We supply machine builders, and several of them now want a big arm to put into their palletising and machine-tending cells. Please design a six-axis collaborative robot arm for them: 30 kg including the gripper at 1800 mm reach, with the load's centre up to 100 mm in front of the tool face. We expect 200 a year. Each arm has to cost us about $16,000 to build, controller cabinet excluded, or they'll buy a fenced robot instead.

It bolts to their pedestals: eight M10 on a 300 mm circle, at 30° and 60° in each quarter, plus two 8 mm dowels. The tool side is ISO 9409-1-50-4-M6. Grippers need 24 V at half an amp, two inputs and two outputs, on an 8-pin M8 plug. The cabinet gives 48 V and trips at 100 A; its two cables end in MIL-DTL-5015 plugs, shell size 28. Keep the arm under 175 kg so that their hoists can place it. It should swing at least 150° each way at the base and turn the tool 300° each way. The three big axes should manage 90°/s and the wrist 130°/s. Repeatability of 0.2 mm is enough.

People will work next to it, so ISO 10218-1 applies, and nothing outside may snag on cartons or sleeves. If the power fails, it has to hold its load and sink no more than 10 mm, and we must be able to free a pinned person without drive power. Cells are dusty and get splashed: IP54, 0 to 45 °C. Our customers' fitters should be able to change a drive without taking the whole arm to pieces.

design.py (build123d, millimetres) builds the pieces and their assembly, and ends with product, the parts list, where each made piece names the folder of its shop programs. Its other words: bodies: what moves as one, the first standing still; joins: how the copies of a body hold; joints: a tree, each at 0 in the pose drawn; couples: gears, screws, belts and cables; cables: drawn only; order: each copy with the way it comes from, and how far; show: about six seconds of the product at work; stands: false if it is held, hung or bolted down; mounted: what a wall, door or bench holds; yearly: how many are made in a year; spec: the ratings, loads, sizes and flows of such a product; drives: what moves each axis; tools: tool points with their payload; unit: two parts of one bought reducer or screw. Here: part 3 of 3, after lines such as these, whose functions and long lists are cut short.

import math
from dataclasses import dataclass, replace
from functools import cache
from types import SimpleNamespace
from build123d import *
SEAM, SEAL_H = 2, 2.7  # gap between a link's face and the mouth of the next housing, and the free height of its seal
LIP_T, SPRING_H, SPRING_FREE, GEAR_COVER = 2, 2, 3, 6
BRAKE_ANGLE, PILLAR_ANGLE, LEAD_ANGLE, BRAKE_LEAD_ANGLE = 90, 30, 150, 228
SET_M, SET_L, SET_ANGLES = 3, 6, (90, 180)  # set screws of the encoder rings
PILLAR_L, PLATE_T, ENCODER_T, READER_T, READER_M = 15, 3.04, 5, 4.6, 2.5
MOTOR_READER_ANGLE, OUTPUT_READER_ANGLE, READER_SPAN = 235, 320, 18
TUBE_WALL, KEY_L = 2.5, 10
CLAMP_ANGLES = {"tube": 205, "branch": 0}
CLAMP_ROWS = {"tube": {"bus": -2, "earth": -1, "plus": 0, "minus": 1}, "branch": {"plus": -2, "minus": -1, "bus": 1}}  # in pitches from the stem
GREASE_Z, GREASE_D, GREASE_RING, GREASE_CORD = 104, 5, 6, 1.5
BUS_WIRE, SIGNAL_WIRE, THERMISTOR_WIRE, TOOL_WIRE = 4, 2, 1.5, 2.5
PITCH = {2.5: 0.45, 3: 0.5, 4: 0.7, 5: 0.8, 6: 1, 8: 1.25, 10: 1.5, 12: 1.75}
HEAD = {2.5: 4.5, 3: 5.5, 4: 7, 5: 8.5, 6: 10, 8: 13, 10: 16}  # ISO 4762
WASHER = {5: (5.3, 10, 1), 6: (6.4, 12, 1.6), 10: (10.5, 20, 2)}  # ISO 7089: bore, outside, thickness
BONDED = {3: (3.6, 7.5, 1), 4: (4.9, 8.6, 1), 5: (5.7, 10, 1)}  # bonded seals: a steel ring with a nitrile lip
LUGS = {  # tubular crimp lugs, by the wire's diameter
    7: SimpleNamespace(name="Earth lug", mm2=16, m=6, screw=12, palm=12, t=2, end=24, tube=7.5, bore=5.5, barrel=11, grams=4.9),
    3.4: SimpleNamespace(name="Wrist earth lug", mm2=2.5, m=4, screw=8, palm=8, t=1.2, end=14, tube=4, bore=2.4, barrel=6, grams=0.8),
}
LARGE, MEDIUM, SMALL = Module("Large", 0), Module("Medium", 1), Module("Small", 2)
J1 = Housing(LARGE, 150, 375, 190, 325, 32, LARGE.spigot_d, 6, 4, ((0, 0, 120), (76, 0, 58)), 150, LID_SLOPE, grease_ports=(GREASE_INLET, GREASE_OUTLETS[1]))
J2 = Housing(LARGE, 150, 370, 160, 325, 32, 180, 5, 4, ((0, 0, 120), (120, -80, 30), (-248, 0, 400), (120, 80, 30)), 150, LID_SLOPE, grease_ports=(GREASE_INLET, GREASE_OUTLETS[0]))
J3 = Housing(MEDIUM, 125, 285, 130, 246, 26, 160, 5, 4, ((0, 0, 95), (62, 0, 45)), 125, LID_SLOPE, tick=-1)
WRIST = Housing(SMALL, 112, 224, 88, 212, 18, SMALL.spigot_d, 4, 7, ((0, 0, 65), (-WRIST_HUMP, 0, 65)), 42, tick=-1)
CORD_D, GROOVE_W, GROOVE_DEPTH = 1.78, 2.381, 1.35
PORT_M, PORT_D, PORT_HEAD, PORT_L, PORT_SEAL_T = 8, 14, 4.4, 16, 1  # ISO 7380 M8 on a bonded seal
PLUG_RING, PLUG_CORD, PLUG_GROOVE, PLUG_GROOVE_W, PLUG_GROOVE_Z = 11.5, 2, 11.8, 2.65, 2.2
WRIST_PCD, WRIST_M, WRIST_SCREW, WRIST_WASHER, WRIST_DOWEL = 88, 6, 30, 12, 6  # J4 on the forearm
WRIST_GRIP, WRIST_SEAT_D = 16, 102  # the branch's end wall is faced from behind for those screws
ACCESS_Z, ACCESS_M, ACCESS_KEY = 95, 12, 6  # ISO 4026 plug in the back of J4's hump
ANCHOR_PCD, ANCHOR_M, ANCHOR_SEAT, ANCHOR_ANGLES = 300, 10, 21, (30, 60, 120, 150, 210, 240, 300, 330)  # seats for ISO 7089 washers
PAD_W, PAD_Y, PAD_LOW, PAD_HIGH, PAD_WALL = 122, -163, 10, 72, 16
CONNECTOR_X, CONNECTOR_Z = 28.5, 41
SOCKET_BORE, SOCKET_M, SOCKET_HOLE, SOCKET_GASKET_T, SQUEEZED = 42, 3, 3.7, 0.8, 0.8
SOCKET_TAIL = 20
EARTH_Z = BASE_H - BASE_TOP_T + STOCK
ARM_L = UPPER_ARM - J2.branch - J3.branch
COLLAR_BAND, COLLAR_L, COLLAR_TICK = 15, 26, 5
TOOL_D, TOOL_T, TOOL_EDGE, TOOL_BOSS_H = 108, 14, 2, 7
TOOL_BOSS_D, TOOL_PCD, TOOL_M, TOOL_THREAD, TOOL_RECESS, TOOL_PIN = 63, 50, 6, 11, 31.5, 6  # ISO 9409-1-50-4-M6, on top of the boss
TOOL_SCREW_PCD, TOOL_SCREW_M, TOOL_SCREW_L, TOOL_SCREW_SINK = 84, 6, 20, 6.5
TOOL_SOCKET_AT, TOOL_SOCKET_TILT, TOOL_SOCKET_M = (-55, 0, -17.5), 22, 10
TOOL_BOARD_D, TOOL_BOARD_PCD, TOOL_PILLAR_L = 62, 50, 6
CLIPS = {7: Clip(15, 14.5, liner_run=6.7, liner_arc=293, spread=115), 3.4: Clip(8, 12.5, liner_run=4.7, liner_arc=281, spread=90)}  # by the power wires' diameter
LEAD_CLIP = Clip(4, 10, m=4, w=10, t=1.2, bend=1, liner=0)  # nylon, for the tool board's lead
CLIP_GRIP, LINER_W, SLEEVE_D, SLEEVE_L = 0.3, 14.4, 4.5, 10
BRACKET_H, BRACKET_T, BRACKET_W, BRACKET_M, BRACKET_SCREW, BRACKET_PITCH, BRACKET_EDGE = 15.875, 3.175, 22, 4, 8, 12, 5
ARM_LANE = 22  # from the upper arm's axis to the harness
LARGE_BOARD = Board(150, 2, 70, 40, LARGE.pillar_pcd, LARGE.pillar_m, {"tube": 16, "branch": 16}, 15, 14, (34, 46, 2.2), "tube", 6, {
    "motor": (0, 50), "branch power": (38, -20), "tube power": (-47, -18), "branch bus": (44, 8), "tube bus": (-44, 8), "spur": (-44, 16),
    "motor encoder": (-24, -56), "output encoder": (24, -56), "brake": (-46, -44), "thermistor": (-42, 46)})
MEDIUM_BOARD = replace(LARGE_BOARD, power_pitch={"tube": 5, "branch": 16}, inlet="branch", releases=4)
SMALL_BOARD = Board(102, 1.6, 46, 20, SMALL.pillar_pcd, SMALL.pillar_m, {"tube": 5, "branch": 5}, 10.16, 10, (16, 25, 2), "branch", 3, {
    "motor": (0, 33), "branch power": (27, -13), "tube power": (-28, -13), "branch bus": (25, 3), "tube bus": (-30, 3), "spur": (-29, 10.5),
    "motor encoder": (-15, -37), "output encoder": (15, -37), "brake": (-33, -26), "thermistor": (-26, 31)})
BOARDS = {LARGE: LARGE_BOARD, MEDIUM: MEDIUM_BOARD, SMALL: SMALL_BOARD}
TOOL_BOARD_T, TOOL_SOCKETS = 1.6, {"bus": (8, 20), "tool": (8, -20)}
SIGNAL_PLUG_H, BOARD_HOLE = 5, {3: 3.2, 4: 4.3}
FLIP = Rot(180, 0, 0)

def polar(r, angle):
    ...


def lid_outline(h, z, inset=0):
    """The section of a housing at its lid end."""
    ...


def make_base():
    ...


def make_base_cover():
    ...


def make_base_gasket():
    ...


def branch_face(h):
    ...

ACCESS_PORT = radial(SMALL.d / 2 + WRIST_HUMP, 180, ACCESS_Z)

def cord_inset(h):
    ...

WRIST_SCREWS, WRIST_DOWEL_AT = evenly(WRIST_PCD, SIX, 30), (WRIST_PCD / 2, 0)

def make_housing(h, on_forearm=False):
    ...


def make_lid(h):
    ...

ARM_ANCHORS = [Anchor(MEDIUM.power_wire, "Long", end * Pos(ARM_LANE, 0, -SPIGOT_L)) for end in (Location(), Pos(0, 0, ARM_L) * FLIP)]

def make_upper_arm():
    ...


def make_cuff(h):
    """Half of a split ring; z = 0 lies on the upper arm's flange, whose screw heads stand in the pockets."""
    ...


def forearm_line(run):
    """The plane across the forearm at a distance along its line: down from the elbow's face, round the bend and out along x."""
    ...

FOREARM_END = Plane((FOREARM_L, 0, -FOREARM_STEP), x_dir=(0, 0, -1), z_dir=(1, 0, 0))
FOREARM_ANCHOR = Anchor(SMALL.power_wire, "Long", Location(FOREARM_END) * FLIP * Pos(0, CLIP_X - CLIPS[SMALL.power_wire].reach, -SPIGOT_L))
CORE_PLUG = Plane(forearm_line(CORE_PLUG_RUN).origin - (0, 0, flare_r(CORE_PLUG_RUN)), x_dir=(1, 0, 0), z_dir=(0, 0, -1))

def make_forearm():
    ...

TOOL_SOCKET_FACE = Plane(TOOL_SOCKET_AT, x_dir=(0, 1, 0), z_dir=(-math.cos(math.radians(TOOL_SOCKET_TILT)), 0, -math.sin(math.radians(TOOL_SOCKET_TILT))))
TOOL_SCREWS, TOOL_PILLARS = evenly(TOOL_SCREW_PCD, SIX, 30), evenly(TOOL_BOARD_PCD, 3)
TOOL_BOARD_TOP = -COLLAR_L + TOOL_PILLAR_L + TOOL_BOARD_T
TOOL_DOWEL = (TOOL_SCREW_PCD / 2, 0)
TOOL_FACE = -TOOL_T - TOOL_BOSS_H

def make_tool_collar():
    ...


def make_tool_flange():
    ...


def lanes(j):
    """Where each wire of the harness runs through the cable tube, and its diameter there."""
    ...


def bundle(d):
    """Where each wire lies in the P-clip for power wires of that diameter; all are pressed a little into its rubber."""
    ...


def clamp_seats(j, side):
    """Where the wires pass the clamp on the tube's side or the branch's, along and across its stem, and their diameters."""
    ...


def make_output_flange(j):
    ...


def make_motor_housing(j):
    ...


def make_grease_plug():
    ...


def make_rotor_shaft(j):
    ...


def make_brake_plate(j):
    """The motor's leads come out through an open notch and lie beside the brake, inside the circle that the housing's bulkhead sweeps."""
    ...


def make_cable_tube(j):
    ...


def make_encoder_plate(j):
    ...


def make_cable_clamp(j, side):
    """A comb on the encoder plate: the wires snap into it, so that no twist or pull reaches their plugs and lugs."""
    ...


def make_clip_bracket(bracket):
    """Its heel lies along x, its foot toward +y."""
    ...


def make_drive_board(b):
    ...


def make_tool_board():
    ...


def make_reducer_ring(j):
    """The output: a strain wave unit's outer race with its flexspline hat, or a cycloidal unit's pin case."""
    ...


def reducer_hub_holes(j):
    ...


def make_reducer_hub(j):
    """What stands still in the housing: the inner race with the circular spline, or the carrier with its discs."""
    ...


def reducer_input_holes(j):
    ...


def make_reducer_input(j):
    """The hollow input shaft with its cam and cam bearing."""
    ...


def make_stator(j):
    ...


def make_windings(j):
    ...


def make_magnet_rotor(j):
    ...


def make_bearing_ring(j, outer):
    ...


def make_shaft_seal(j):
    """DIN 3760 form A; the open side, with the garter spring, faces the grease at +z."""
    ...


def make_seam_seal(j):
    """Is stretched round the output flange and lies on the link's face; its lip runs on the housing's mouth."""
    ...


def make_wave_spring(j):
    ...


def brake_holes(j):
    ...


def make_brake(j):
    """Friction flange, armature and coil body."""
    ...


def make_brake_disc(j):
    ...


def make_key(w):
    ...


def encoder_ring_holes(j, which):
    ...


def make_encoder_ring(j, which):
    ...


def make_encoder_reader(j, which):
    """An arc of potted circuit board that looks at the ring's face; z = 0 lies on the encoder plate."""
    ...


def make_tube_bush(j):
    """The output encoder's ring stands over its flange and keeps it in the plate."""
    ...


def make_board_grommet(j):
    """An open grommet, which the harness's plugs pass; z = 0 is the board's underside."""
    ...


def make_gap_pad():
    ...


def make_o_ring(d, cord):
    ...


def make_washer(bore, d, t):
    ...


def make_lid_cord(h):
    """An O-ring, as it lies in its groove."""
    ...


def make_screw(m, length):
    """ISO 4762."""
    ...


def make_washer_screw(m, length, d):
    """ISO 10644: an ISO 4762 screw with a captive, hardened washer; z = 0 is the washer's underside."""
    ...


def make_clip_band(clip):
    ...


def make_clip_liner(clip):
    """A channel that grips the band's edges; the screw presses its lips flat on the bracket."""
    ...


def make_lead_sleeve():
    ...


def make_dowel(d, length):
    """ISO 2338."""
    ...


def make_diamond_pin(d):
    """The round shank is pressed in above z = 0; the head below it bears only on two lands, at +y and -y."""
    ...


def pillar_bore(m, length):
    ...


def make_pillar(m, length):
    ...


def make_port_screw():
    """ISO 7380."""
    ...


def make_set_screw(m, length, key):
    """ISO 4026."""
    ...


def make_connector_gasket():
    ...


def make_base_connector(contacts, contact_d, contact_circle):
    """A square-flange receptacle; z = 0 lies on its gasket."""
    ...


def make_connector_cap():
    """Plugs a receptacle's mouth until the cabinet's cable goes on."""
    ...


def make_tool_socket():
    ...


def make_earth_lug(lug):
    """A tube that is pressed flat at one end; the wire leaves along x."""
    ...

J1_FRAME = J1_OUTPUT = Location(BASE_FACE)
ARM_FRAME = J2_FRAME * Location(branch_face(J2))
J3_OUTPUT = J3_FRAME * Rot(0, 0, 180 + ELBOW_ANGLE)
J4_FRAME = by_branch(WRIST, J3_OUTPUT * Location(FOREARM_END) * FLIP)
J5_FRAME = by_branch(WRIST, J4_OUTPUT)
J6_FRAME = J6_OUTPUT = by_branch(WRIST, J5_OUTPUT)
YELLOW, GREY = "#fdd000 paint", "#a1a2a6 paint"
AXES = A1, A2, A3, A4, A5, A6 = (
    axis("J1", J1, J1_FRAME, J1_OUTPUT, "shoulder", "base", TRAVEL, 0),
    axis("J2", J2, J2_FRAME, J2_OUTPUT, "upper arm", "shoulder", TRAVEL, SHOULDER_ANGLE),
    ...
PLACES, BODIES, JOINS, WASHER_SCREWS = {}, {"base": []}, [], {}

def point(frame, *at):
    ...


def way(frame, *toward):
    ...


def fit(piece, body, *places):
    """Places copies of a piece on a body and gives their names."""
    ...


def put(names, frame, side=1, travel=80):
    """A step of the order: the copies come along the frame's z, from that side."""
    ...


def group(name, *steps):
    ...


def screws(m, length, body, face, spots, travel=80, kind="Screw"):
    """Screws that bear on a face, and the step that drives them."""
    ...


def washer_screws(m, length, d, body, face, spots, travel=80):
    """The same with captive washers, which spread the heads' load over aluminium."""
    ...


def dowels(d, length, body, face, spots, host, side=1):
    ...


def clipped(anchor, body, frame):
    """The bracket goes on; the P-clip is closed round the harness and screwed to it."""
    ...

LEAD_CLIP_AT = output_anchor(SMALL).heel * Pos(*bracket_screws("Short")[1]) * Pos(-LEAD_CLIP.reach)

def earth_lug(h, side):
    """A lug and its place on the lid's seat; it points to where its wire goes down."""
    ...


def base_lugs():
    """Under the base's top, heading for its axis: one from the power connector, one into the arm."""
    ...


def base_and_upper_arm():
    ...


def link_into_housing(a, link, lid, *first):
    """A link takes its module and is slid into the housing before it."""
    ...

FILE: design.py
def wrist_screws():
    """They go in through the bare housing's lid end, each half of the ring from the middle outward."""
    seat, steps = J4_FRAME * Location(branch_face(WRIST).offset(-WRIST_GRIP)) * FLIP, []
    for side, half in ((1, WRIST_SCREWS[:3]), (-1, WRIST_SCREWS[3:])):
        moves = ((70, (0, 0, 1)), (18, (0, -side, 0)), (200, (1, 0, 0)))
        steps += [{"put": washer_screws(WRIST_M, WRIST_SCREW, WRIST_WASHER, A4.body, seat, half)["put"], "path": [[round(run * v, 3) for v in way(seat, *toward)] for run, toward in moves]}]
    return steps


def forearm_and_wrist():
    forearm, end = fit("Forearm", A3.driven, J3_OUTPUT), J3_OUTPUT * Location(FOREARM_END)
    collar, socket = fit("Tool collar", "tool", J6_OUTPUT), J6_OUTPUT * Location(TOOL_SOCKET_FACE)
    flange = J6_OUTPUT * Pos(0, 0, -COLLAR_L)
    core_plug, access = J3_OUTPUT * Location(CORE_PLUG.offset(-0.15)), J4_FRAME * Location(ACCESS_PORT.offset(-0.3))
    return [
        *link_into_housing(A3, forearm, "J3 lid", put(fit("Core plug", A3.driven, core_plug), core_plug)),
        *clipped(FOREARM_ANCHOR, A3.driven, J3_OUTPUT),
        dowels(WRIST_DOWEL, 20, A3.driven, end * Pos(0, 0, -11), [WRIST_DOWEL_AT], forearm),
        put(fit("J4 housing", A4.body, J4_FRAME), end),
        *wrist_screws(),
        put(fit("Access plug", A4.body, access), access),
        *link_into_housing(A4, fit("J5 housing", A5.body, J5_FRAME), "Grey wrist lid"),
        *link_into_housing(A5, fit("J6 housing", A6.body, J6_FRAME), "Grey wrist lid"),
        *link_into_housing(
            A6, collar, "Yellow wrist lid",
            dowels(4, 10, "tool", flange * Pos(0, 0, -4), [TOOL_DOWEL], collar, -1),
            put(fit("Tool socket", "tool", socket), socket),
        ),
        group(  # it goes on last and comes off first, by six screws from the front
            "tool face",
            {"put": fit("Tool flange", "tool", flange)},
            put(fit(f"Pillar M3x{TOOL_PILLAR_L}", "tool", *[flange * Pos(x, y) for x, y in TOOL_PILLARS]), flange),
            put(fit("Tool board", "tool", flange * Pos(0, 0, TOOL_PILLAR_L)), flange),
            screws(3, 5, "tool", flange * Pos(0, 0, TOOL_PILLAR_L + TOOL_BOARD_T), TOOL_PILLARS),
        ),
        put(["@tool face"], flange, -1),
        screws(TOOL_SCREW_M, TOOL_SCREW_L, "tool", flange * Pos(0, 0, TOOL_SCREW_SINK - TOOL_T) * FLIP, TOOL_SCREWS),
    ]


# Screws are 12.9, those with captive washers 10.9, and go in with threadlocker: M10 at 42 N m (60 in steel), M6 at 10 (14 in steel and in J3's bulkhead), M5 at 7 and M4 at 3.6;
# the lids' at 3, 2 and 0.8 N m, and those of the cuffs and of the harness's clips and brackets at 2.
# The links' fixed flanges and the tool flange get face sealant, the headless plugs thread sealant. Grease goes in at a joint's inlet with its outlet open, by a nipple in the plug's thread.
# Each run of the harness is crimped and tested on the bench. Its wires are drawn one by one through the bare cable tube or upper arm and clipped there, with their ends free.
# All that follows is passed over those ends, and plugs and lugs are made fast last, under the lids and the base's cover; the order leaves the wires out
ORDER = base_and_upper_arm() + forearm_and_wrist()


# ================================================================ harness
WIRE_FINISH = {"plus": "red plastic", "minus": "black plastic", "bus": "violet plastic", "earth": "#9acd32 plastic"}
LOOP_STEP = 7  # each slack loop hangs so much higher than the one outside it


def cable(d, finish, corners):
    """A cable through corners (body, point), each rounded to over three diameters."""
    bodies, points = [body for body, _ in corners], [Vector(p) for _, p in corners]
    runs = [(b - a).normalized() for a, b in zip(points, points[1:])]
    through = [(bodies[0], points[0], runs[0])]
    for body, corner, before, after in zip(bodies[1:], points[1:], runs, runs[1:]):
        setback = 3.1 * d * math.tan(math.radians(before.get_angle(after)) / 2)
        through += [(body, corner - before * setback, before), (body, corner + after * setback, after)] if setback > 0.5 else [(body, corner, after)]
    through.append((bodies[-1], points[-1], runs[-1]))
    return {"d": d, "finish": finish, "through": [[body, [round(v, 2) for v in at], [round(v, 4) for v in heading]] for body, at, heading in through]}


def wire_d(j, wire):
    """Of the wire that feeds a joint."""
    return BUS_WIRE if wire == "bus" else j.power_wire


def on_board(j, wire, side, socket=None):
    """From a wire's plug up to the height at which it arches over."""
    b, d = BOARDS[j], lanes(j)[wire][2] if side == "tube" else wire_d(j, wire)
    if wire == "bus":
        (x, y), plug_h = b.sockets[socket or f"{side} bus"], SIGNAL_PLUG_H
    else:
        (x, y), plug_h = b.sockets[f"{side} power"], b.plug_h
        y += b.power_pitch[side] / 2 * (1 if (wire == "minus") == (side == "branch") else -1)
    top = j.z_board + b.t + plug_h
    return [(x, y, top), (x, y, top + 3.1 * d + 1)]


def from_lug(lug, at, *runs):
    """From a lug's barrel straight on."""
    return [tuple((at * Pos(x, 0, lug.tube / 2)).position) for x in (lug.end, *runs)]


def in_clip(body, face, d, wire, *levels):
    """A wire's places on the axis of a P-clip that stands on that face."""
    return [(body, point(face, *bundle(d)[wire], z)) for z in levels]

def down_the_tube(a, wire, socket=None):
    """From the board's socket or the earth screw through the cable clamp, round a hanging slack loop, over the board and down the tube to its mouth.

    All from the clamp to the clip on the output is free to twist: about 570 mm in J1 and J2, 450 in J3 and 480 in the wrist."""
    j = a.j
    u, v, _ = lanes(j)[wire]
    over = j.loop_top + (j.tube_wire + BUS_WIRE) / 2 * (wire == "bus")
    low = j.loop_low + LOOP_STEP * (CLAMP_ROWS["tube"]["minus"] - CLAMP_ROWS["tube"][wire])
    r, across, _ = clamp_seats(j, "tube")[wire]
    (x, y, _), (p, q, _) = Vector(r, across).rotate(Axis.Z, CLAMP_ANGLES["tube"]), Vector(r, -across).rotate(Axis.Z, j.loop_angle)
    corners = from_lug(*earth_lug(a.h, "tube")) if wire == "earth" else on_board(j, wire, "tube", socket)
    corners += [(x, y, corners[-1][2]), (x, y, low), (p, q, low), (p, q, over), (u, v, over), (u, v, j.z_plate - 20)]
    return [(a.body, point(a.frame, *corner)) for corner in corners] + [(a.driven, point(a.lay, u, v, 45))]


def out_the_branch(a, wire, face):
    """From the board's socket through the branch's clamp, or from the earth screw, down past the motor and into the P-clip that stands on that face."""
    j, inside = a.j, a.frame.inverse() * face
    x, side, level = (inside * Pos(*bundle(j.power_wire)[wire])).position
    if wire == "earth":
        corners = from_lug(*earth_lug(a.h, "branch"))
        corners += [(*j.earth_drop, corners[-1][2]), (*j.earth_drop, level), (x - BRACKET_H - 1.4 * j.power_wire, side, level)]
    else:
        corners, (r, across, _) = on_board(j, wire, "branch"), clamp_seats(j, "branch")[wire]
        corners += [(r, across, corners[-1][2]), (r, across, j.z_plate - 4), (r + level - inside.position.Z, side, level)]
    return [(a.body, point(a.frame, *p)) for p in corners] + in_clip(a.body, face, j.power_wire, wire, 6)


def harness(wire):
    """One wire's runs from the base's connector to the tool end."""
    run = lambda j, corners: cable(wire_d(j, wire), WIRE_FINISH[wire], corners)
    through_joint = lambda near, far: run(far.j, down_the_tube(far, wire) + out_the_branch(near, wire, far.output)[::-1])
    x, y, _ = point(J1_OUTPUT, *bundle(LARGE.power_wire)[wire])
    u, v = {"minus": (-CONNECTOR_X - 7, -4), "plus": (-CONNECTOR_X, 8), "bus": (CONNECTOR_X, 0), "earth": (-CONNECTOR_X + 7, -4)}[wire]
    tail, z = PAD_Y - SQUEEZED * SOCKET_GASKET_T + SOCKET_TAIL, CONNECTOR_Z + v
    arriving, leaving = (from_lug(LUGS[LARGE.power_wire], at, run) for at, run in zip(base_lugs(), (47, 32)))
    inlet = [(x, y, EARTH_Z - 11), *leaving[::-1]] if wire == "earth" else [(x, y, z), (u, -32, z), (u, tail, z)]
    shoulder, elbow = (ARM_FRAME * anchor.face for anchor in ARM_ANCHORS)
    midway = point(ARM_FRAME, ARM_LANE + {"plus": -20, "earth": -3, "minus": 5, "bus": 18}[wire], 0, ARM_L / 2)
    bend = [list((J3_OUTPUT * Location(forearm_line(s)) * Rot(0, 0, -90) * FLIP * Pos(*lanes(MEDIUM)[wire][:2])).position) for s in (80, 140, 240)]
    runs = [
        run(LARGE, down_the_tube(A1, wire) + in_clip("base", J1_OUTPUT, LARGE.power_wire, wire, 6) + [("base", p) for p in inlet]),
        through_joint(A1, A2),
        run(MEDIUM, out_the_branch(A2, wire, shoulder) + [("upper arm", midway)] + out_the_branch(A3, wire, elbow)[::-1]),
        run(SMALL, down_the_tube(A3, wire) + in_clip("forearm", A3.lay, SMALL.power_wire, wire, 6, -BRACKET_H - 6) + [("forearm", p) for p in bend]
            + out_the_branch(A4, wire, J3_OUTPUT * FOREARM_ANCHOR.face)[::-1]),
        through_joint(A5, A4),
        through_joint(A6, A5),
    ]
    if wire == "earth":
        runs.append(run(LARGE, [("base", p) for p in ((u, tail, z), (u, arriving[1][1], z), *arriving[::-1])]))
    if wire == "bus":  # four loose cores, sleeved only where clamp and clip grip them
        x, y, z = point(LEAD_CLIP_AT, 0, 0, LEAD_CLIP.height)
        clip = [("tool", point(J6_OUTPUT, along, y, z)) for along in (lanes(SMALL)[wire][0], x + 10.5)]
        runs.append(cable(SIGNAL_WIRE, WIRE_FINISH[wire], down_the_tube(A6, wire, "spur") + clip + to_the_tool_board("bus", SIGNAL_WIRE, (27, 14), (3, 32), (-21, 21), (-9, 5))))
    return runs


def to_the_tool_board(socket, d, *bow):
    """A bow of slack in the collar lets the flange come forward far enough to be unplugged."""
    top = TOOL_BOARD_TOP + SIGNAL_PLUG_H
    return [("tool", point(J6_OUTPUT, *p, top + 3.1 * d + 0.1)) for p in (*bow, TOOL_SOCKETS[socket])] + [("tool", point(J6_OUTPUT, *TOOL_SOCKETS[socket], top))]


def tool_lead():
    tilt, level = math.radians(TOOL_SOCKET_TILT), TOOL_BOARD_TOP + SIGNAL_PLUG_H + 3.1 * TOOL_WIRE + 0.1
    inside = (TOOL_SOCKET_AT[0] + (level - TOOL_SOCKET_AT[2]) / math.tan(tilt), 0)
    return cable(TOOL_WIRE, "grey plastic", [("tool", point(J6_OUTPUT * Location(TOOL_SOCKET_FACE), 0, 0, -8)), *to_the_tool_board("tool", TOOL_WIRE, inside, (-15, -16))])


def joint_leads(a):
    """Motor phases, thermistor, brake and both encoders, each up past the board's edge and down into its socket."""
    j, b = a.j, BOARDS[a.j]
    top, edge, pitch = j.z_board + b.t, b.d / 2 + 4, j.phase_wire + 0.3

    def lead(d, finish, start, socket, plug_h=SIGNAL_PLUG_H, lift=0):
        arch = top + plug_h + 3.1 * d + 1 + lift
        return cable(d, finish, [(a.body, point(a.frame, *p)) for p in (*start, (*start[-1][:2], arch), (*socket, arch), (*socket, top + plug_h))])

    def from_stator(across):
        """Side by side from the winding's end, through the brake plate's notch and along the brake."""
        stations = [((j.stator_d + j.air_d) / 4 - 1, j.z_stack + j.stack + j.winding), (j.lead_r, j.z_brake - 6)] + [(j.lead_r, j.z_brake + 8), (edge, j.z_back)] * (edge > j.lead_r)
        return [tuple(Vector(r, across, z).rotate(Axis.Z, LEAD_ANGLE)) for r, z in stations]

    def outward(r, angle, z):
        return [(*polar(r, angle), z), (*polar(max(edge, r + 7), angle), z)]

    x, y = b.sockets["motor"]
    phases = enumerate(("brown plastic", "black plastic", "grey plastic"), -1)
    return [
        *[lead(j.phase_wire, finish, from_stator(k * pitch + THERMISTOR_WIRE / 2), (x + k * b.phase_pitch, y), b.plug_h, (k + 1) * j.phase_wire) for k, finish in phases],
        lead(THERMISTOR_WIRE, "white plastic", from_stator(-1.5 * pitch), b.sockets["thermistor"]),
        lead(SIGNAL_WIRE, "orange plastic", outward(j.brake_d / 2, BRAKE_LEAD_ANGLE, j.z_back - 6), b.sockets["brake"]),
        lead(SIGNAL_WIRE, "green plastic", outward(j.reader_r["motor"] + 4, MOTOR_READER_ANGLE + 10, j.z_plate - READER_T / 2), b.sockets["motor encoder"]),
        lead(SIGNAL_WIRE, "green plastic", outward(j.reader_r["output"] + 4, OUTPUT_READER_ANGLE, j.z_plate + PLATE_T + READER_T / 2), b.sockets["output encoder"]),
    ]


# ================================================================ parts list
def made(folder, material, finish):
    return {"folder": folder, "material": material, "finish": finish}


def bought(name, material, finish, grams, holes=(), **more):
    threads = [thread for pattern in holes for thread in pattern.threads()]
    return {"bought": name, "material": material, "finish": finish, "grams": grams, **({"threads": threads} if threads else {}), **more}


def thread(male, d, start, end, pitch=None):
    return {"male": male, "d": d, "pitch": pitch or PITCH[d], "from": [0, 0, start], "to": [0, 0, end]}


# torque: the motor's, all day; kt: N m an ampere, wound for top speed on 48 V; amps: at the joint's rated and peak torque; preload: the wave spring's N, more than the cam's thrust
RATINGS = {
    LARGE: SimpleNamespace(reducer="cycloidal reducer, hollow unit 220, 125 to 1, 1250 N m, peak 3125 N m, bore 52", reducer_grams=(8200, 7400, 2600),
                           torque=16, kt=0.24, amps=(50, 86), motor_grams=(3500, 780, 1150), preload=430, brake=(24, 22), brake_grams=(2500, 330), bearing_grams=85, rated=1250, peak=2200, speed=100),
    MEDIUM: SimpleNamespace(reducer="strain wave reducer, hollow high-torque hat unit 40, 160 to 1, 586 N m average, peak 841 N m, bore 46", reducer_grams=(2500, 2400, 1100),
                            torque=5.5, kt=0.17, amps=(29, 41), motor_grams=(1220, 440, 550), preload=600, brake=(8, 16), brake_grams=(1350, 200), bearing_grams=70, rated=580, peak=840, speed=110),
    SMALL: SimpleNamespace(reducer="strain wave reducer, hollow high-torque hat unit 25, 100 to 1, 140 N m average, peak 204 N m, bore 29", reducer_grams=(720, 650, 320),
                           torque=2.4, kt=0.2, amps=(10, 14), motor_grams=(400, 105, 190), preload=220, brake=(2.5, 10), brake_grams=(420, 75), bearing_grams=26, rated=140, peak=200, speed=150),
}
CAST, BAR, SHEET, RUBBER = "aluminium A356", "aluminium 6061-T6", "aluminium 5052-H32", "rubber NBR"  # all castings but the lids go to a heat treater for T6 before they are machined
SHAFT_STEEL, TUBE_STEEL, HARD_BAR, ACETAL = "alloy steel 42CrMo4", "stainless steel 304", "aluminium 7075-T6", "acetal (POM)"
PLUG_STEEL, ANGLE_STEEL = "stainless steel 303", "mild steel S235"
SUPPLY_AMPS, WRIST_AMPS = 100, 25


def module_pieces(j):
    r, b, size = RATINGS[j], BOARDS[j], j.name.lower()
    motor = f"frameless torque motor {j.stator_d} x {j.stack}, bore {j.rotor_bore}, {r.torque} N m, 48 V {round(r.torque / r.kt)} A, with thermistor"
    bearing = f"thin section ball bearing {j.journal} x {j.bearing_d} x {j.bearing_w}, sealed, C3"
    brake = f"spring-applied hollow-shaft brake {r.brake[0]} N m, 24 V {r.brake[1]} W, bore {j.brake_seat}, {j.brake_d} x {j.brake_l}"
    motor_encoder = f"magnetic encoder ring and reader {j.journal + 12}, bore {j.encoder_seat}, two set screws, absolute 18 bit, gap 0.2 to 1.4, 5 V"
    output_encoder = f"magnetic encoder ring and reader {j.tube_seat + 22}, bore {j.tube_seat - 1}, two set screws, absolute 19 bit, 5 V"
    pieces = {
        "output flange": made(f"{size}_output_flange", BAR, "black anodised"),
        "motor housing": made(f"{size}_motor_housing", BAR, "anodised aluminium"),
        "rotor shaft": made(f"{size}_rotor_shaft", SHAFT_STEEL, "ground steel"),
        "brake plate": made(f"{size}_brake_plate", BAR, "anodised aluminium"),
        "cable tube": made(f"{size}_cable_tube", TUBE_STEEL, "stainless steel"),
        "encoder plate": made(f"{size}_encoder_plate", SHEET, "aluminium"),
        "cable clamp": made(f"{size}_cable_clamp", ACETAL, "white plastic"),
        "branch clamp": made(f"{size}_branch_clamp", ACETAL, "white plastic"),
        "reducer ring": bought(r.reducer, "bearing steel", "bright steel", r.reducer_grams[0]),
        "reducer hub": bought(r.reducer, "alloy steel", "grey steel", r.reducer_grams[1], reducer_hub_holes(j)),
        "reducer input": bought(r.reducer, "alloy steel", "bright steel", r.reducer_grams[2], reducer_input_holes(j)),
        "stator": bought(motor, "laminated silicon steel", "steel", r.motor_grams[0]),
        "windings": bought(motor, "copper, potted", "copper", r.motor_grams[1]),
        "magnet rotor": bought(motor, "steel ring with neodymium magnets", "nickel", r.motor_grams[2]),
        "bearing outer ring": bought(bearing, "bearing steel", "ground steel", r.bearing_grams),
        "bearing inner ring": bought(bearing, "bearing steel", "ground steel", round(0.8 * r.bearing_grams)),
        "brake": bought(brake, "mild steel S235", "zinc steel", r.brake_grams[0], brake_holes(j)),
        "brake disc": bought(brake, "steel hub, disc with linings", "blackened steel", r.brake_grams[1]),
        "motor encoder ring": bought(motor_encoder, "stainless steel", "blackened steel", round(0.9 * j.journal), encoder_ring_holes(j, "motor")),
        "motor encoder reader": bought(motor_encoder, "FR4", "green plastic", 8),
        "output encoder ring": bought(output_encoder, "stainless steel", "blackened steel", round(1.9 * j.tube_seat), encoder_ring_holes(j, "output")),
        "output encoder reader": bought(output_encoder, "FR4", "green plastic", 8),
        "shaft seal": bought(f"rotary shaft seal {j.journal} x {j.seal_d} x {j.bearing_w}, type A, fkm, 25 m/s", "rubber FKM", "brown rubber", round(j.journal * j.bearing_w**2 / 110, 1)),
        "seam seal": bought(f"axial lip seal {j.flange_d} x {j.d - 1} x {SEAL_H}, nbr", RUBBER, "black rubber", j.d // 15),
        "wave spring": bought(f"wave spring washer {j.bearing_d - 0.6} x {j.lip_d} x {j.spring_t}, {j.waves} waves, free height {SPRING_FREE}, {r.preload} N at {SPRING_H}",
                              "spring steel", "bright steel", round(j.bearing_d * j.spring_t / 19, 1), flexible=True),
        "tube bush": bought(f"flanged polymer bush {j.tube_seat} x {j.tube_seat + 4} x 8", "acetal (POM)", "white plastic", round(j.tube_seat / 8)),
        "board grommet": bought(f"open edge grommet, groove {b.bore} x {b.t}, bore {b.grommet[0]}, flanges {b.grommet[1]}, nbr", "rubber", "black rubber", 1.8 if j is SMALL else 5.6),
        "O-ring": {"bought": f"ORING {j.o_ring_d}x{j.o_ring_cord}", "material": "rubber NBR"},
    }
    return {f"{j.name} {name}": entry for name, entry in pieces.items()}


def fasteners():
    pieces = {}
    for name in PLACES:
        kind, size = name.rsplit(" ", 1) if " " in name else (name, "")
        if kind in ("Screw", "Painted screw"):
            pieces[name] = {"bought": f"ISO4762 {size}", "finish": YELLOW if kind == "Painted screw" else "blackened steel"}
        elif kind == "Dowel":
            pieces[name] = {"bought": f"ISO2338 {size}"}
        elif kind == "Painted washer":
            pieces[name] = {"bought": f"ISO7089 {size}", "finish": YELLOW}
        elif kind == "Sealing washer":
            bore, d, t = BONDED[int(size[1:])]
            pieces[name] = bought(f"bonded seal {size}, {bore} x {d} x {t}, nitrile", "zinc steel", "blackened steel", round(d * d / 350, 2))
    for name, (m, length, d) in WASHER_SCREWS.items():
        t = WASHER[m][2]
        grams = round((m * m * length + 0.87 * HEAD[m] ** 2 * m + (d * d - m * m) * t) / 162, 1)
        pieces[name] = bought(f"socket cap screw M{m} x {length}, 10.9, with captive washer {d} x {t}, 300 HV, to ISO 10644", "alloy steel", "blackened steel", grams, threads=[thread(True, m, 0, t - length)])
    return pieces


def p_clip(clip, band_grams, liner_grams):
    name = f"P-clip {clip.d} mm, band {clip.w} wide, rubber-lined steel, M{clip.m}"
    return {f"P-clip {clip.d} band": bought(name, "steel DC01", "zinc steel", band_grams), f"P-clip {clip.d} liner": bought(name, "rubber", "black rubber", liner_grams)}


def pillar(m, length):
    threads = [thread(True, m, -1.5 * PITCH[m], -2 * m), thread(False, m, length, length - pillar_bore(m, length))]
    return bought(f"male-female hexagon standoff M{m} x {length} + {2 * m}, {HEAD[m]} across flats, brass", "brass", "brass", round(m * m * length / 40, 1), threads=threads)


def diamond_pin(d):
    return bought(f"diamond locating pin {d} x {3 * d}, straight, hardened and ground", "alloy steel", "ground steel", round(d**3 / 70, 1))


def lid_cord(h):
    length = lid_outline(h, 0, cord_inset(h)).wire().length
    return bought(f"O-ring {round(length / math.pi - CORD_D)} x {CORD_D}, nbr", RUBBER, "black rubber", round(length / 330, 1))


def copies(name, shape):
    return [place * shape for place in PLACES[name]]


if __name__ == "__main__":
    wrist_housing, wrist_lid = make_housing(WRIST), make_lid(WRIST)
    assembly = Compound(children=[
        *copies("Base", make_base()),  # Base
        *copies("Base cover", make_base_cover()),  # Base cover
        *copies("Base gasket", make_base_gasket()),  # Base gasket
        *copies("J1 housing", make_housing(J1)),  # J1 housing
        *copies("J2 housing", make_housing(J2)),  # J2 housing
        *copies("J3 housing", make_housing(J3)),  # J3 housing
        *copies("J4 housing", make_housing(WRIST, on_forearm=True)),  # J4 housing
        *copies("J5 housing", wrist_housing),  # J5 housing
        *copies("J6 housing", wrist_housing),  # J6 housing
        *copies("J1 lid", make_lid(J1)),  # J1 lid
        *copies("J2 lid", make_lid(J2)),  # J2 lid
        *copies("J3 lid", make_lid(J3)),  # J3 lid
        *copies("Grey wrist lid", wrist_lid),  # Grey wrist lid
        *copies("Yellow wrist lid", wrist_lid),  # Yellow wrist lid
        *copies("Upper arm", make_upper_arm()),  # Upper arm
        *copies("Shoulder cuff", make_cuff(J2)),  # Shoulder cuff
        *copies("Elbow cuff", make_cuff(J3)),  # Elbow cuff
        *copies("Forearm", make_forearm()),  # Forearm
        *copies("Tool collar", make_tool_collar()),  # Tool collar
        *copies("Tool flange", make_tool_flange()),  # Tool flange
        *copies("Grease plug", make_grease_plug()),  # Grease plug
        *copies("Long clip bracket", make_clip_bracket("Long")),  # Long clip bracket
        *copies("Short clip bracket", make_clip_bracket("Short")),  # Short clip bracket
        *copies("Large drive board", make_drive_board(LARGE_BOARD)),  # Large drive board
        *copies("Medium drive board", make_drive_board(MEDIUM_BOARD)),  # Medium drive board
        *copies("Small drive board", make_drive_board(SMALL_BOARD)),  # Small drive board
        *copies("Tool board", make_tool_board()),  # Tool board
        *copies("Large output flange", make_output_flange(LARGE)),  # Large output flange
        *copies("Large motor housing", make_motor_housing(LARGE)),  # Large motor housing
        *copies("Large rotor shaft", make_rotor_shaft(LARGE)),  # Large rotor shaft
        *copies("Large brake plate", make_brake_plate(LARGE)),  # Large brake plate
        *copies("Large cable tube", make_cable_tube(LARGE)),  # Large cable tube
        *copies("Large encoder plate", make_encoder_plate(LARGE)),  # Large encoder plate
        *copies("Large cable clamp", make_cable_clamp(LARGE, "tube")),  # Large cable clamp
        *copies("Large branch clamp", make_cable_clamp(LARGE, "branch")),  # Large branch clamp
        *copies("Large reducer ring", make_reducer_ring(LARGE)),  # Large reducer ring
        *copies("Large reducer hub", make_reducer_hub(LARGE)),  # Large reducer hub
        *copies("Large reducer input", make_reducer_input(LARGE)),  # Large reducer input
        *copies("Large stator", make_stator(LARGE)),  # Large stator
        *copies("Large windings", make_windings(LARGE)),  # Large windings
        *copies("Large magnet rotor", make_magnet_rotor(LARGE)),  # Large magnet rotor
        *copies("Large bearing outer ring", make_bearing_ring(LARGE, outer=True)),  # Large bearing outer ring
        *copies("Large bearing inner ring", make_bearing_ring(LARGE, outer=False)),  # Large bearing inner ring
        *copies("Large brake", make_brake(LARGE)),  # Large brake
        *copies("Large brake disc", make_brake_disc(LARGE)),  # Large brake disc
        *copies("Large motor encoder ring", make_encoder_ring(LARGE, "motor")),  # Large motor encoder ring
        *copies("Large motor encoder reader", make_encoder_reader(LARGE, "motor")),  # Large motor encoder reader
        *copies("Large output encoder ring", make_encoder_ring(LARGE, "output")),  # Large output encoder ring
        *copies("Large output encoder reader", make_encoder_reader(LARGE, "output")),  # Large output encoder reader
        *copies("Large shaft seal", make_shaft_seal(LARGE)),  # Large shaft seal
        *copies("Large seam seal", make_seam_seal(LARGE)),  # Large seam seal
        *copies("Large wave spring", make_wave_spring(LARGE)),  # Large wave spring
        *copies("Large tube bush", make_tube_bush(LARGE)),  # Large tube bush
        *copies("Large board grommet", make_board_grommet(LARGE)),  # Large board grommet
        *copies("Large O-ring", make_o_ring(LARGE.o_ring_d, LARGE.o_ring_cord)),  # Large O-ring
        *copies("Medium output flange", make_output_flange(MEDIUM)),  # Medium output flange
        *copies("Medium motor housing", make_motor_housing(MEDIUM)),  # Medium motor housing
        *copies("Medium rotor shaft", make_rotor_shaft(MEDIUM)),  # Medium rotor shaft
        *copies("Medium brake plate", make_brake_plate(MEDIUM)),  # Medium brake plate
        *copies("Medium cable tube", make_cable_tube(MEDIUM)),  # Medium cable tube
        *copies("Medium encoder plate", make_encoder_plate(MEDIUM)),  # Medium encoder plate
        *copies("Medium cable clamp", make_cable_clamp(MEDIUM, "tube")),  # Medium cable clamp
        *copies("Medium branch clamp", make_cable_clamp(MEDIUM, "branch")),  # Medium branch clamp
        *copies("Medium reducer ring", make_reducer_ring(MEDIUM)),  # Medium reducer ring
        *copies("Medium reducer hub", make_reducer_hub(MEDIUM)),  # Medium reducer hub
        *copies("Medium reducer input", make_reducer_input(MEDIUM)),  # Medium reducer input
        *copies("Medium stator", make_stator(MEDIUM)),  # Medium stator
        *copies("Medium windings", make_windings(MEDIUM)),  # Medium windings
        *copies("Medium magnet rotor", make_magnet_rotor(MEDIUM)),  # Medium magnet rotor
        *copies("Medium bearing outer ring", make_bearing_ring(MEDIUM, outer=True)),  # Medium bearing outer ring
        *copies("Medium bearing inner ring", make_bearing_ring(MEDIUM, outer=False)),  # Medium bearing inner ring
        *copies("Medium brake", make_brake(MEDIUM)),  # Medium brake
        *copies("Medium brake disc", make_brake_disc(MEDIUM)),  # Medium brake disc
        *copies("Medium motor encoder ring", make_encoder_ring(MEDIUM, "motor")),  # Medium motor encoder ring
        *copies("Medium motor encoder reader", make_encoder_reader(MEDIUM, "motor")),  # Medium motor encoder reader
        *copies("Medium output encoder ring", make_encoder_ring(MEDIUM, "output")),  # Medium output encoder ring
        *copies("Medium output encoder reader", make_encoder_reader(MEDIUM, "output")),  # Medium output encoder reader
        *copies("Medium shaft seal", make_shaft_seal(MEDIUM)),  # Medium shaft seal
        *copies("Medium seam seal", make_seam_seal(MEDIUM)),  # Medium seam seal
        *copies("Medium wave spring", make_wave_spring(MEDIUM)),  # Medium wave spring
        *copies("Medium tube bush", make_tube_bush(MEDIUM)),  # Medium tube bush
        *copies("Medium board grommet", make_board_grommet(MEDIUM)),  # Medium board grommet
        *copies("Medium O-ring", make_o_ring(MEDIUM.o_ring_d, MEDIUM.o_ring_cord)),  # Medium O-ring
        *copies("Small output flange", make_output_flange(SMALL)),  # Small output flange
        *copies("Small motor housing", make_motor_housing(SMALL)),  # Small motor housing
        *copies("Small rotor shaft", make_rotor_shaft(SMALL)),  # Small rotor shaft
        *copies("Small brake plate", make_brake_plate(SMALL)),  # Small brake plate
        *copies("Small cable tube", make_cable_tube(SMALL)),  # Small cable tube
        *copies("Small encoder plate", make_encoder_plate(SMALL)),  # Small encoder plate
        *copies("Small cable clamp", make_cable_clamp(SMALL, "tube")),  # Small cable clamp
        *copies("Small branch clamp", make_cable_clamp(SMALL, "branch")),  # Small branch clamp
        *copies("Small reducer ring", make_reducer_ring(SMALL)),  # Small reducer ring
        *copies("Small reducer hub", make_reducer_hub(SMALL)),  # Small reducer hub
        *copies("Small reducer input", make_reducer_input(SMALL)),  # Small reducer input
        *copies("Small stator", make_stator(SMALL)),  # Small stator
        *copies("Small windings", make_windings(SMALL)),  # Small windings
        *copies("Small magnet rotor", make_magnet_rotor(SMALL)),  # Small magnet rotor
        *copies("Small bearing outer ring", make_bearing_ring(SMALL, outer=True)),  # Small bearing outer ring
        *copies("Small bearing inner ring", make_bearing_ring(SMALL, outer=False)),  # Small bearing inner ring
        *copies("Small brake", make_brake(SMALL)),  # Small brake
        *copies("Small brake disc", make_brake_disc(SMALL)),  # Small brake disc
        *copies("Small motor encoder ring", make_encoder_ring(SMALL, "motor")),  # Small motor encoder ring
        *copies("Small motor encoder reader", make_encoder_reader(SMALL, "motor")),  # Small motor encoder reader
        *copies("Small output encoder ring", make_encoder_ring(SMALL, "output")),  # Small output encoder ring
        *copies("Small output encoder reader", make_encoder_reader(SMALL, "output")),  # Small output encoder reader
        *copies("Small shaft seal", make_shaft_seal(SMALL)),  # Small shaft seal
        *copies("Small seam seal", make_seam_seal(SMALL)),  # Small seam seal
        *copies("Small wave spring", make_wave_spring(SMALL)),  # Small wave spring
        *copies("Small tube bush", make_tube_bush(SMALL)),  # Small tube bush
        *copies("Small board grommet", make_board_grommet(SMALL)),  # Small board grommet
        *copies("Small O-ring", make_o_ring(SMALL.o_ring_d, SMALL.o_ring_cord)),  # Small O-ring
        *copies("J1 lid cord", make_lid_cord(J1)),  # J1 lid cord
        *copies("J2 lid cord", make_lid_cord(J2)),  # J2 lid cord
        *copies("J3 lid cord", make_lid_cord(J3)),  # J3 lid cord
        *copies("Wrist lid cord", make_lid_cord(WRIST)),  # Wrist lid cord
        *copies("Power connector", make_base_connector(3, 5.7, 16)),  # Power connector
        *copies("Signal connector", make_base_connector(12, 1.6, 22)),  # Signal connector
        *copies("Connector gasket", make_connector_gasket()),  # Connector gasket
        *copies("Connector cap", make_connector_cap()),  # Connector cap
        *copies("Tool socket", make_tool_socket()),  # Tool socket
        *copies("Port screw", make_port_screw()),  # Port screw
        *copies("Port seal", make_washer(PORT_M + 0.7, PORT_D, PORT_SEAL_T)),  # Port seal
        *copies("Grease stopper", make_set_screw(PORT_M, PORT_M, 4)),  # Grease stopper
        *copies("Core plug", make_set_screw(PORT_M, PORT_M, 4)),  # Core plug
        *copies("Access plug", make_set_screw(ACCESS_M, ACCESS_M, ACCESS_KEY)),  # Access plug
        *copies("Encoder set screw", make_set_screw(SET_M, SET_L, 1.5)),  # Encoder set screw
        *copies("Stator set screw", make_set_screw(SET_M, SET_L, 1.5)),  # Stator set screw
        *copies("Grease way O-ring", make_o_ring(GREASE_RING, GREASE_CORD)),  # Grease way O-ring
        *copies("Grease plug O-ring", make_o_ring(PLUG_RING, PLUG_CORD)),  # Grease plug O-ring
        *copies("P-clip 15 band", make_clip_band(CLIPS[LARGE.power_wire])),  # P-clip 15 band
        *copies("P-clip 15 liner", make_clip_liner(CLIPS[LARGE.power_wire])),  # P-clip 15 liner
        *copies("P-clip 8 band", make_clip_band(CLIPS[SMALL.power_wire])),  # P-clip 8 band
        *copies("P-clip 8 liner", make_clip_liner(CLIPS[SMALL.power_wire])),  # P-clip 8 liner
        *copies("Lead clip", make_clip_band(LEAD_CLIP)),  # Lead clip
        *copies("Lead sleeve", make_lead_sleeve()),  # Lead sleeve
        *copies("Gap pad", make_gap_pad()),  # Gap pad
        *copies("Earth lug", make_earth_lug(LUGS[LARGE.power_wire])),  # Earth lug
        *copies("Wrist earth lug", make_earth_lug(LUGS[SMALL.power_wire])),  # Wrist earth lug
        *copies("Pillar M4x15", make_pillar(4, 15)),  # Pillar M4x15
        *copies("Pillar M3x15", make_pillar(3, 15)),  # Pillar M3x15
        *copies("Pillar M3x6", make_pillar(3, 6)),  # Pillar M3x6
        *copies("Key 3x10", make_key(3)),  # Key 3x10
        *copies("Key 4x10", make_key(4)),  # Key 4x10
        *copies("Sealing washer M5", make_washer(*BONDED[5])),  # Sealing washer M5
        *copies("Sealing washer M4", make_washer(*BONDED[4])),  # Sealing washer M4
        *copies("Sealing washer M3", make_washer(*BONDED[3])),  # Sealing washer M3
        *copies("Painted washer M6", make_washer(*WASHER[6])),  # Painted washer M6
        *copies("Painted washer M10", make_washer(*WASHER[10])),  # Painted washer M10
        *copies("Dowel 3x10", make_dowel(3, 10)),  # Dowel 3x10
        *copies("Dowel 4x10", make_dowel(4, 10)),  # Dowel 4x10
        *copies("Dowel 4x12", make_dowel(4, 12)),  # Dowel 4x12
        *copies("Dowel 4x20", make_dowel(4, 20)),  # Dowel 4x20
        *copies("Dowel 6x18", make_dowel(6, 18)),  # Dowel 6x18
        *copies("Dowel 6x20", make_dowel(6, 20)),  # Dowel 6x20
        *copies("Dowel 6x30", make_dowel(6, 30)),  # Dowel 6x30
        *copies("Dowel 8x20", make_dowel(8, 20)),  # Dowel 8x20
        *copies("Dowel 8x24", make_dowel(8, 24)),  # Dowel 8x24
        *copies("Dowel 8x40", make_dowel(8, 40)),  # Dowel 8x40
        *copies("Diamond pin 4x12", make_diamond_pin(4)),  # Diamond pin 4x12
        *copies("Diamond pin 6x18", make_diamond_pin(6)),  # Diamond pin 6x18
        *copies("Diamond pin 8x24", make_diamond_pin(8)),  # Diamond pin 8x24
        *copies("Painted screw M6x35", make_screw(6, 35)),  # Painted screw M6x35
        *copies("Painted screw M10x45", make_screw(10, 45)),  # Painted screw M10x45
        *copies("Screw M5x20 with washer 9", make_washer_screw(5, 20, 9)),  # Screw M5x20 with washer 9
        *copies("Screw M6x30 with washer 12", make_washer_screw(6, 30, 12)),  # Screw M6x30 with washer 12
        *copies("Screw M6x35 with washer 11", make_washer_screw(6, 35, 11)),  # Screw M6x35 with washer 11
        *copies("Screw M10x40 with washer 18", make_washer_screw(10, 40, 18)),  # Screw M10x40 with washer 18
        *copies("Screw M10x40 with washer 20", make_washer_screw(10, 40, 20)),  # Screw M10x40 with washer 20
        *copies("Screw M2.5x8", make_screw(2.5, 8)),  # Screw M2.5x8
        *copies("Screw M2.5x20", make_screw(2.5, 20)),  # Screw M2.5x20
        *copies("Screw M3x5", make_screw(3, 5)),  # Screw M3x5
        *copies("Screw M3x6", make_screw(3, 6)),  # Screw M3x6
        *copies("Screw M3x8", make_screw(3, 8)),  # Screw M3x8
        *copies("Screw M3x10", make_screw(3, 10)),  # Screw M3x10
        *copies("Screw M3x12", make_screw(3, 12)),  # Screw M3x12
        *copies("Screw M3x20", make_screw(3, 20)),  # Screw M3x20
        *copies("Screw M3x30", make_screw(3, 30)),  # Screw M3x30
        *copies("Screw M4x8", make_screw(4, 8)),  # Screw M4x8
        *copies("Screw M4x12", make_screw(4, 12)),  # Screw M4x12
        *copies("Screw M4x25", make_screw(4, 25)),  # Screw M4x25
        *copies("Screw M4x30", make_screw(4, 30)),  # Screw M4x30
        *copies("Screw M4x40", make_screw(4, 40)),  # Screw M4x40
        *copies("Screw M4x45", make_screw(4, 45)),  # Screw M4x45
        *copies("Screw M5x8", make_screw(5, 8)),  # Screw M5x8
        *copies("Screw M5x16", make_screw(5, 16)),  # Screw M5x16
        *copies("Screw M5x25", make_screw(5, 25)),  # Screw M5x25
        *copies("Screw M5x40", make_screw(5, 40)),  # Screw M5x40
        *copies("Screw M6x12", make_screw(6, 12)),  # Screw M6x12
        *copies("Screw M6x20", make_screw(6, 20)),  # Screw M6x20
        *copies("Screw M6x55", make_screw(6, 55)),  # Screw M6x55
        *copies("Screw M10x65", make_screw(10, 65)),  # Screw M10x65
    ])

product = {
    "name": "Six-axis collaborative robot arm, 30 kg at 1800 mm",
    "yearly": 200,
    "pieces": {
        "Base": made("base", CAST, YELLOW),
        "Base cover": made("base_cover", SHEET, "aluminium"),
        "Base gasket": made("base_gasket", RUBBER, "black rubber"),
        "J1 housing": made("j1_housing", CAST, GREY),
        "J2 housing": made("j2_housing", CAST, GREY),
        "J3 housing": made("j3_housing", CAST, GREY),
        "J4 housing": made("j4_housing", CAST, GREY),
        "J5 housing": made("wrist_housing", CAST, GREY),
        "J6 housing": made("wrist_housing", CAST, YELLOW),
        "J1 lid": made("j1_lid", CAST, GREY),
        "J2 lid": made("j2_lid", CAST, GREY),
        "J3 lid": made("j3_lid", CAST, GREY),
        "Grey wrist lid": made("wrist_lid", CAST, GREY),
        "Yellow wrist lid": made("wrist_lid", CAST, YELLOW),
        "Upper arm": made("upper_arm", CAST, YELLOW),
        "Shoulder cuff": made("shoulder_cuff", BAR, YELLOW),
        "Elbow cuff": made("elbow_cuff", BAR, YELLOW),
        "Forearm": made("forearm", CAST, YELLOW),
        "Tool collar": made("tool_collar", BAR, "polished aluminium"),
        "Tool flange": made("tool_flange", HARD_BAR, "black anodised"),
        "Grease plug": made("grease_plug", PLUG_STEEL, "stainless steel"),
        "Long clip bracket": made("long_clip_bracket", ANGLE_STEEL, "zinc steel"),
        "Short clip bracket": made("short_clip_bracket", ANGLE_STEEL, "zinc steel"),
        "Large drive board": made("large_drive_board", "FR4", "green"),
        "Medium drive board": made("medium_drive_board", "FR4", "green"),
        "Small drive board": made("small_drive_board", "FR4", "green"),
        "Tool board": made("tool_board", "FR4", "green"),
        **module_pieces(LARGE),
        **module_pieces(MEDIUM),
        **module_pieces(SMALL),
        **{f"{name} lid cord": lid_cord(h) for name, h in (("J1", J1), ("J2", J2), ("J3", J3), ("Wrist", WRIST))},

        "Power connector": bought("square-flange receptacle 50.8, holes 39.7, 3 lamella contacts 5.7 mm, 120 A", "aluminium", "black paint", 110),
        "Signal connector": bought("square-flange receptacle 50.8, holes 39.7, 12 contacts, 13 A", "aluminium", "black paint", 95),
        "Connector gasket": bought("flange gasket 50.8 x 50.8 x 0.8, nbr", RUBBER, "black rubber", 1.6),
        "Connector cap": bought("push-in dust cap 38, polyethylene", "polyethylene", "black plastic", 3),
        "Tool socket": bought("circular connector M8 A, 8 pins, panel, front mount, 30 V, 1.5 A", "brass", "black paint", 9, threads=[thread(True, TOOL_SOCKET_M, 0, -8, 0.75)]),
        "Port screw": {"bought": f"ISO7380 M{PORT_M}x{PORT_L}", "finish": "zinc steel"},
        "Port seal": bought("bonded seal M8, 8.7 x 14 x 1, nitrile, 400 bar", "zinc steel", "zinc steel", 0.55),
        "Grease stopper": {"bought": f"ISO4026 M{PORT_M}x{PORT_M}"},
        "Core plug": {"bought": f"ISO4026 M{PORT_M}x{PORT_M}", "finish": "blackened steel"},
        "Access plug": {"bought": f"ISO4026 M{ACCESS_M}x{ACCESS_M}", "finish": GREY},
        "Encoder set screw": {"bought": f"ISO4026 M{SET_M}x{SET_L}"},
        "Stator set screw": {"bought": f"ISO4026 M{SET_M}x{SET_L}"},
        "Gap pad": bought("self-adhesive thermal gap pad 50 x 10 x 2, 6 W/m K, insulating", "silicone", "grey rubber", 3.2),
        **p_clip(CLIPS[LARGE.power_wire], 6.6, 1.6),
        **p_clip(CLIPS[SMALL.power_wire], 4.9, 0.9),
        "Lead clip": bought(f"nylon P-clip {LEAD_CLIP.d} mm, {LEAD_CLIP.w} wide, M{LEAD_CLIP.m}, black", "PA6", "black plastic", 0.5, flexible=True),
        "Lead sleeve": bought(f"silicone tube {SIGNAL_WIRE} x {SLEEVE_D}, {SLEEVE_L} long", "silicone", "grey rubber", 0.2),
        "Grease plug O-ring": {"bought": f"ORING {PLUG_RING}x{PLUG_CORD}", "material": RUBBER},
        "Grease way O-ring": {"bought": f"ORING {GREASE_RING}x{GREASE_CORD}", "material": RUBBER},
        **{lug.name: bought(f"tubular crimp lug {lug.mm2} mm2, eye M{lug.m}, palm {lug.palm}", "copper, tinned", "tin", lug.grams) for lug in LUGS.values()},
        "Pillar M4x15": pillar(4, PILLAR_L),
        "Pillar M3x15": pillar(3, PILLAR_L),
        "Pillar M3x6": pillar(3, TOOL_PILLAR_L),
        **{f"Key {w}x{KEY_L}": bought(f"parallel key DIN6885 A {w} x {w} x {KEY_L}, steel C45", "steel C45", "bright steel", round(w * w * 0.075, 1)) for w in (3, 4)},
        **{f"Diamond pin {j.dowel_d}x{3 * j.dowel_d}": diamond_pin(j.dowel_d) for j in (LARGE, MEDIUM, SMALL)},
        **fasteners(),
    },
    "bodies": BODIES,
    "joins": JOINS,
    "joints": [
        *[{"name": a.name, "type": "hinge", "on": a.driven if a.j is LARGE else a.body, "moves": a.body if a.j is LARGE else a.driven,
           "at": point(a.frame, 0, 0, (a.j.flange_t + a.j.z_ring) / 2), "axis": way(a.frame), "range": a.range} for a in AXES],
        *[{"name": a.rotor, "type": "hinge", "on": a.body, "moves": a.rotor, "at": point(a.frame, 0, 0, a.j.z_stack), "axis": way(a.frame)} for a in AXES],
    ],
    # J1 and J2 carry their drives round with them, so their rotors' sense is turned round.
    "couples": [{"follows": a.rotor, "drive": a.name, "ratio": -a.j.ratio if a.j is LARGE else a.j.ratio, "between": a.input + a.ring, "unit": True} for a in AXES],
    "drives": [{"joint": a.name, "by": a.stator + a.magnets, "rated": RATINGS[a.j].rated, "peak": RATINGS[a.j].peak, "speed": RATINGS[a.j].speed, "brake": True} for a in AXES],
    "tools": [{"on": "Tool flange-1", "at": point(J6_OUTPUT, 0, 0, TOOL_FACE - COLLAR_L), "payload_kg": 30}],
    # Supply: 48 V from the cabinet, which trips at 100 A, on the power connector. J2 and J3 at rated torque and top speed draw 55 and 32 A, the loaded wrist 15; the controller plans moves within the 100.
    # Plus, minus and earth are 16 mm2 as far as J3, and J1's and J2's boards pass the whole 100 A on. A 25 A fuse on J3's board guards the wrist's 2.5 mm2.
    # On each drive board: 24 V 1.5 A from 48 V for the brake and the tool; 12 V for the gates; 5 V for the encoders; 3.3 V for the controller.
    # Motors: three phase wires from the bridge of the joint's own board (rated and peak: J1, J2 50 and 86 A; J3 29 and 41 A; J4 to J6 10 and 14 A), and a thermistor pair to its controller.
    # Brakes: a two-core lead from the board's two brake switches, one in each core. Encoders: two six-core leads to the board's controller; both are absolute, so the motor holds its load before the brake opens.
    # Bus, from the signal connector through every board: CAN, its 0 V, and the two channels of the cabinet's stop button. Opening either cuts the gate supply and both brake switches.
    # The bus's 0 V meets each board's minus through 2k7, so it is never a return for the supply; the stop and release currents return by the minus wire.
    # Brake release: the bus has one enable core, and one core for each joint. Two hold-to-run buttons on the cabinet put 24 V from its battery on them, and only both together open that brake, stop or no stop.
    # Each controller reads both cores and its brake's coil, and stops the arm if a core is live or a switch is shut unbidden. No pin of the bus is live in a stop.
    # A P-clip holds them on each output flange, at both ends of the upper arm and at the forearm's end, and a comb before each plug.
    # The earth wires end in lugs under each lid, the others in keyed plugs; both pass the tubes and the boards' grommets. The plugs are left undrawn
    # Tool: 24 V 0.8 A and CAN from the spur socket of J6's board to the tool board, and from there two outputs and two inputs to the tool socket.
    "cables": [*[run for wire in WIRE_FINISH for run in harness(wire)], *[lead for a in AXES for lead in joint_leads(a)], tool_lead()],
    "order": ORDER,
    "show": [
        {"move": {"J1": 55, "J2": -55, "J3": -5, "J4": -25, "J5": 0, "J6": 0}, "seconds": 1.6},
        {"move": {"J1": 55, "J2": -70, "J3": -15, "J4": 0, "J5": 0, "J6": 90}, "seconds": 1},
        {"move": {"J1": -40, "J2": -35, "J3": 25, "J4": 20, "J5": 60, "J6": 0}, "seconds": 1.5},
        {"move": {"J1": -125, "J2": -65, "J3": -10, "J4": 0, "J5": 0, "J6": -120}, "seconds": 1.4},
        {"move": {"J1": 0, "J2": 0, "J3": 0, "J4": 0, "J5": 0, "J6": 0}, "seconds": 2},
    ],
    "stands": False,
    "mounted": ["Base-1"],
    "spec": {"grams": 155000, "volts": 48, "ip": 54, "mates": [["Tool flange-1", f"PCD {TOOL_PCD}"], ["Base-1", f"PCD {ANCHOR_PCD}"]]},
}
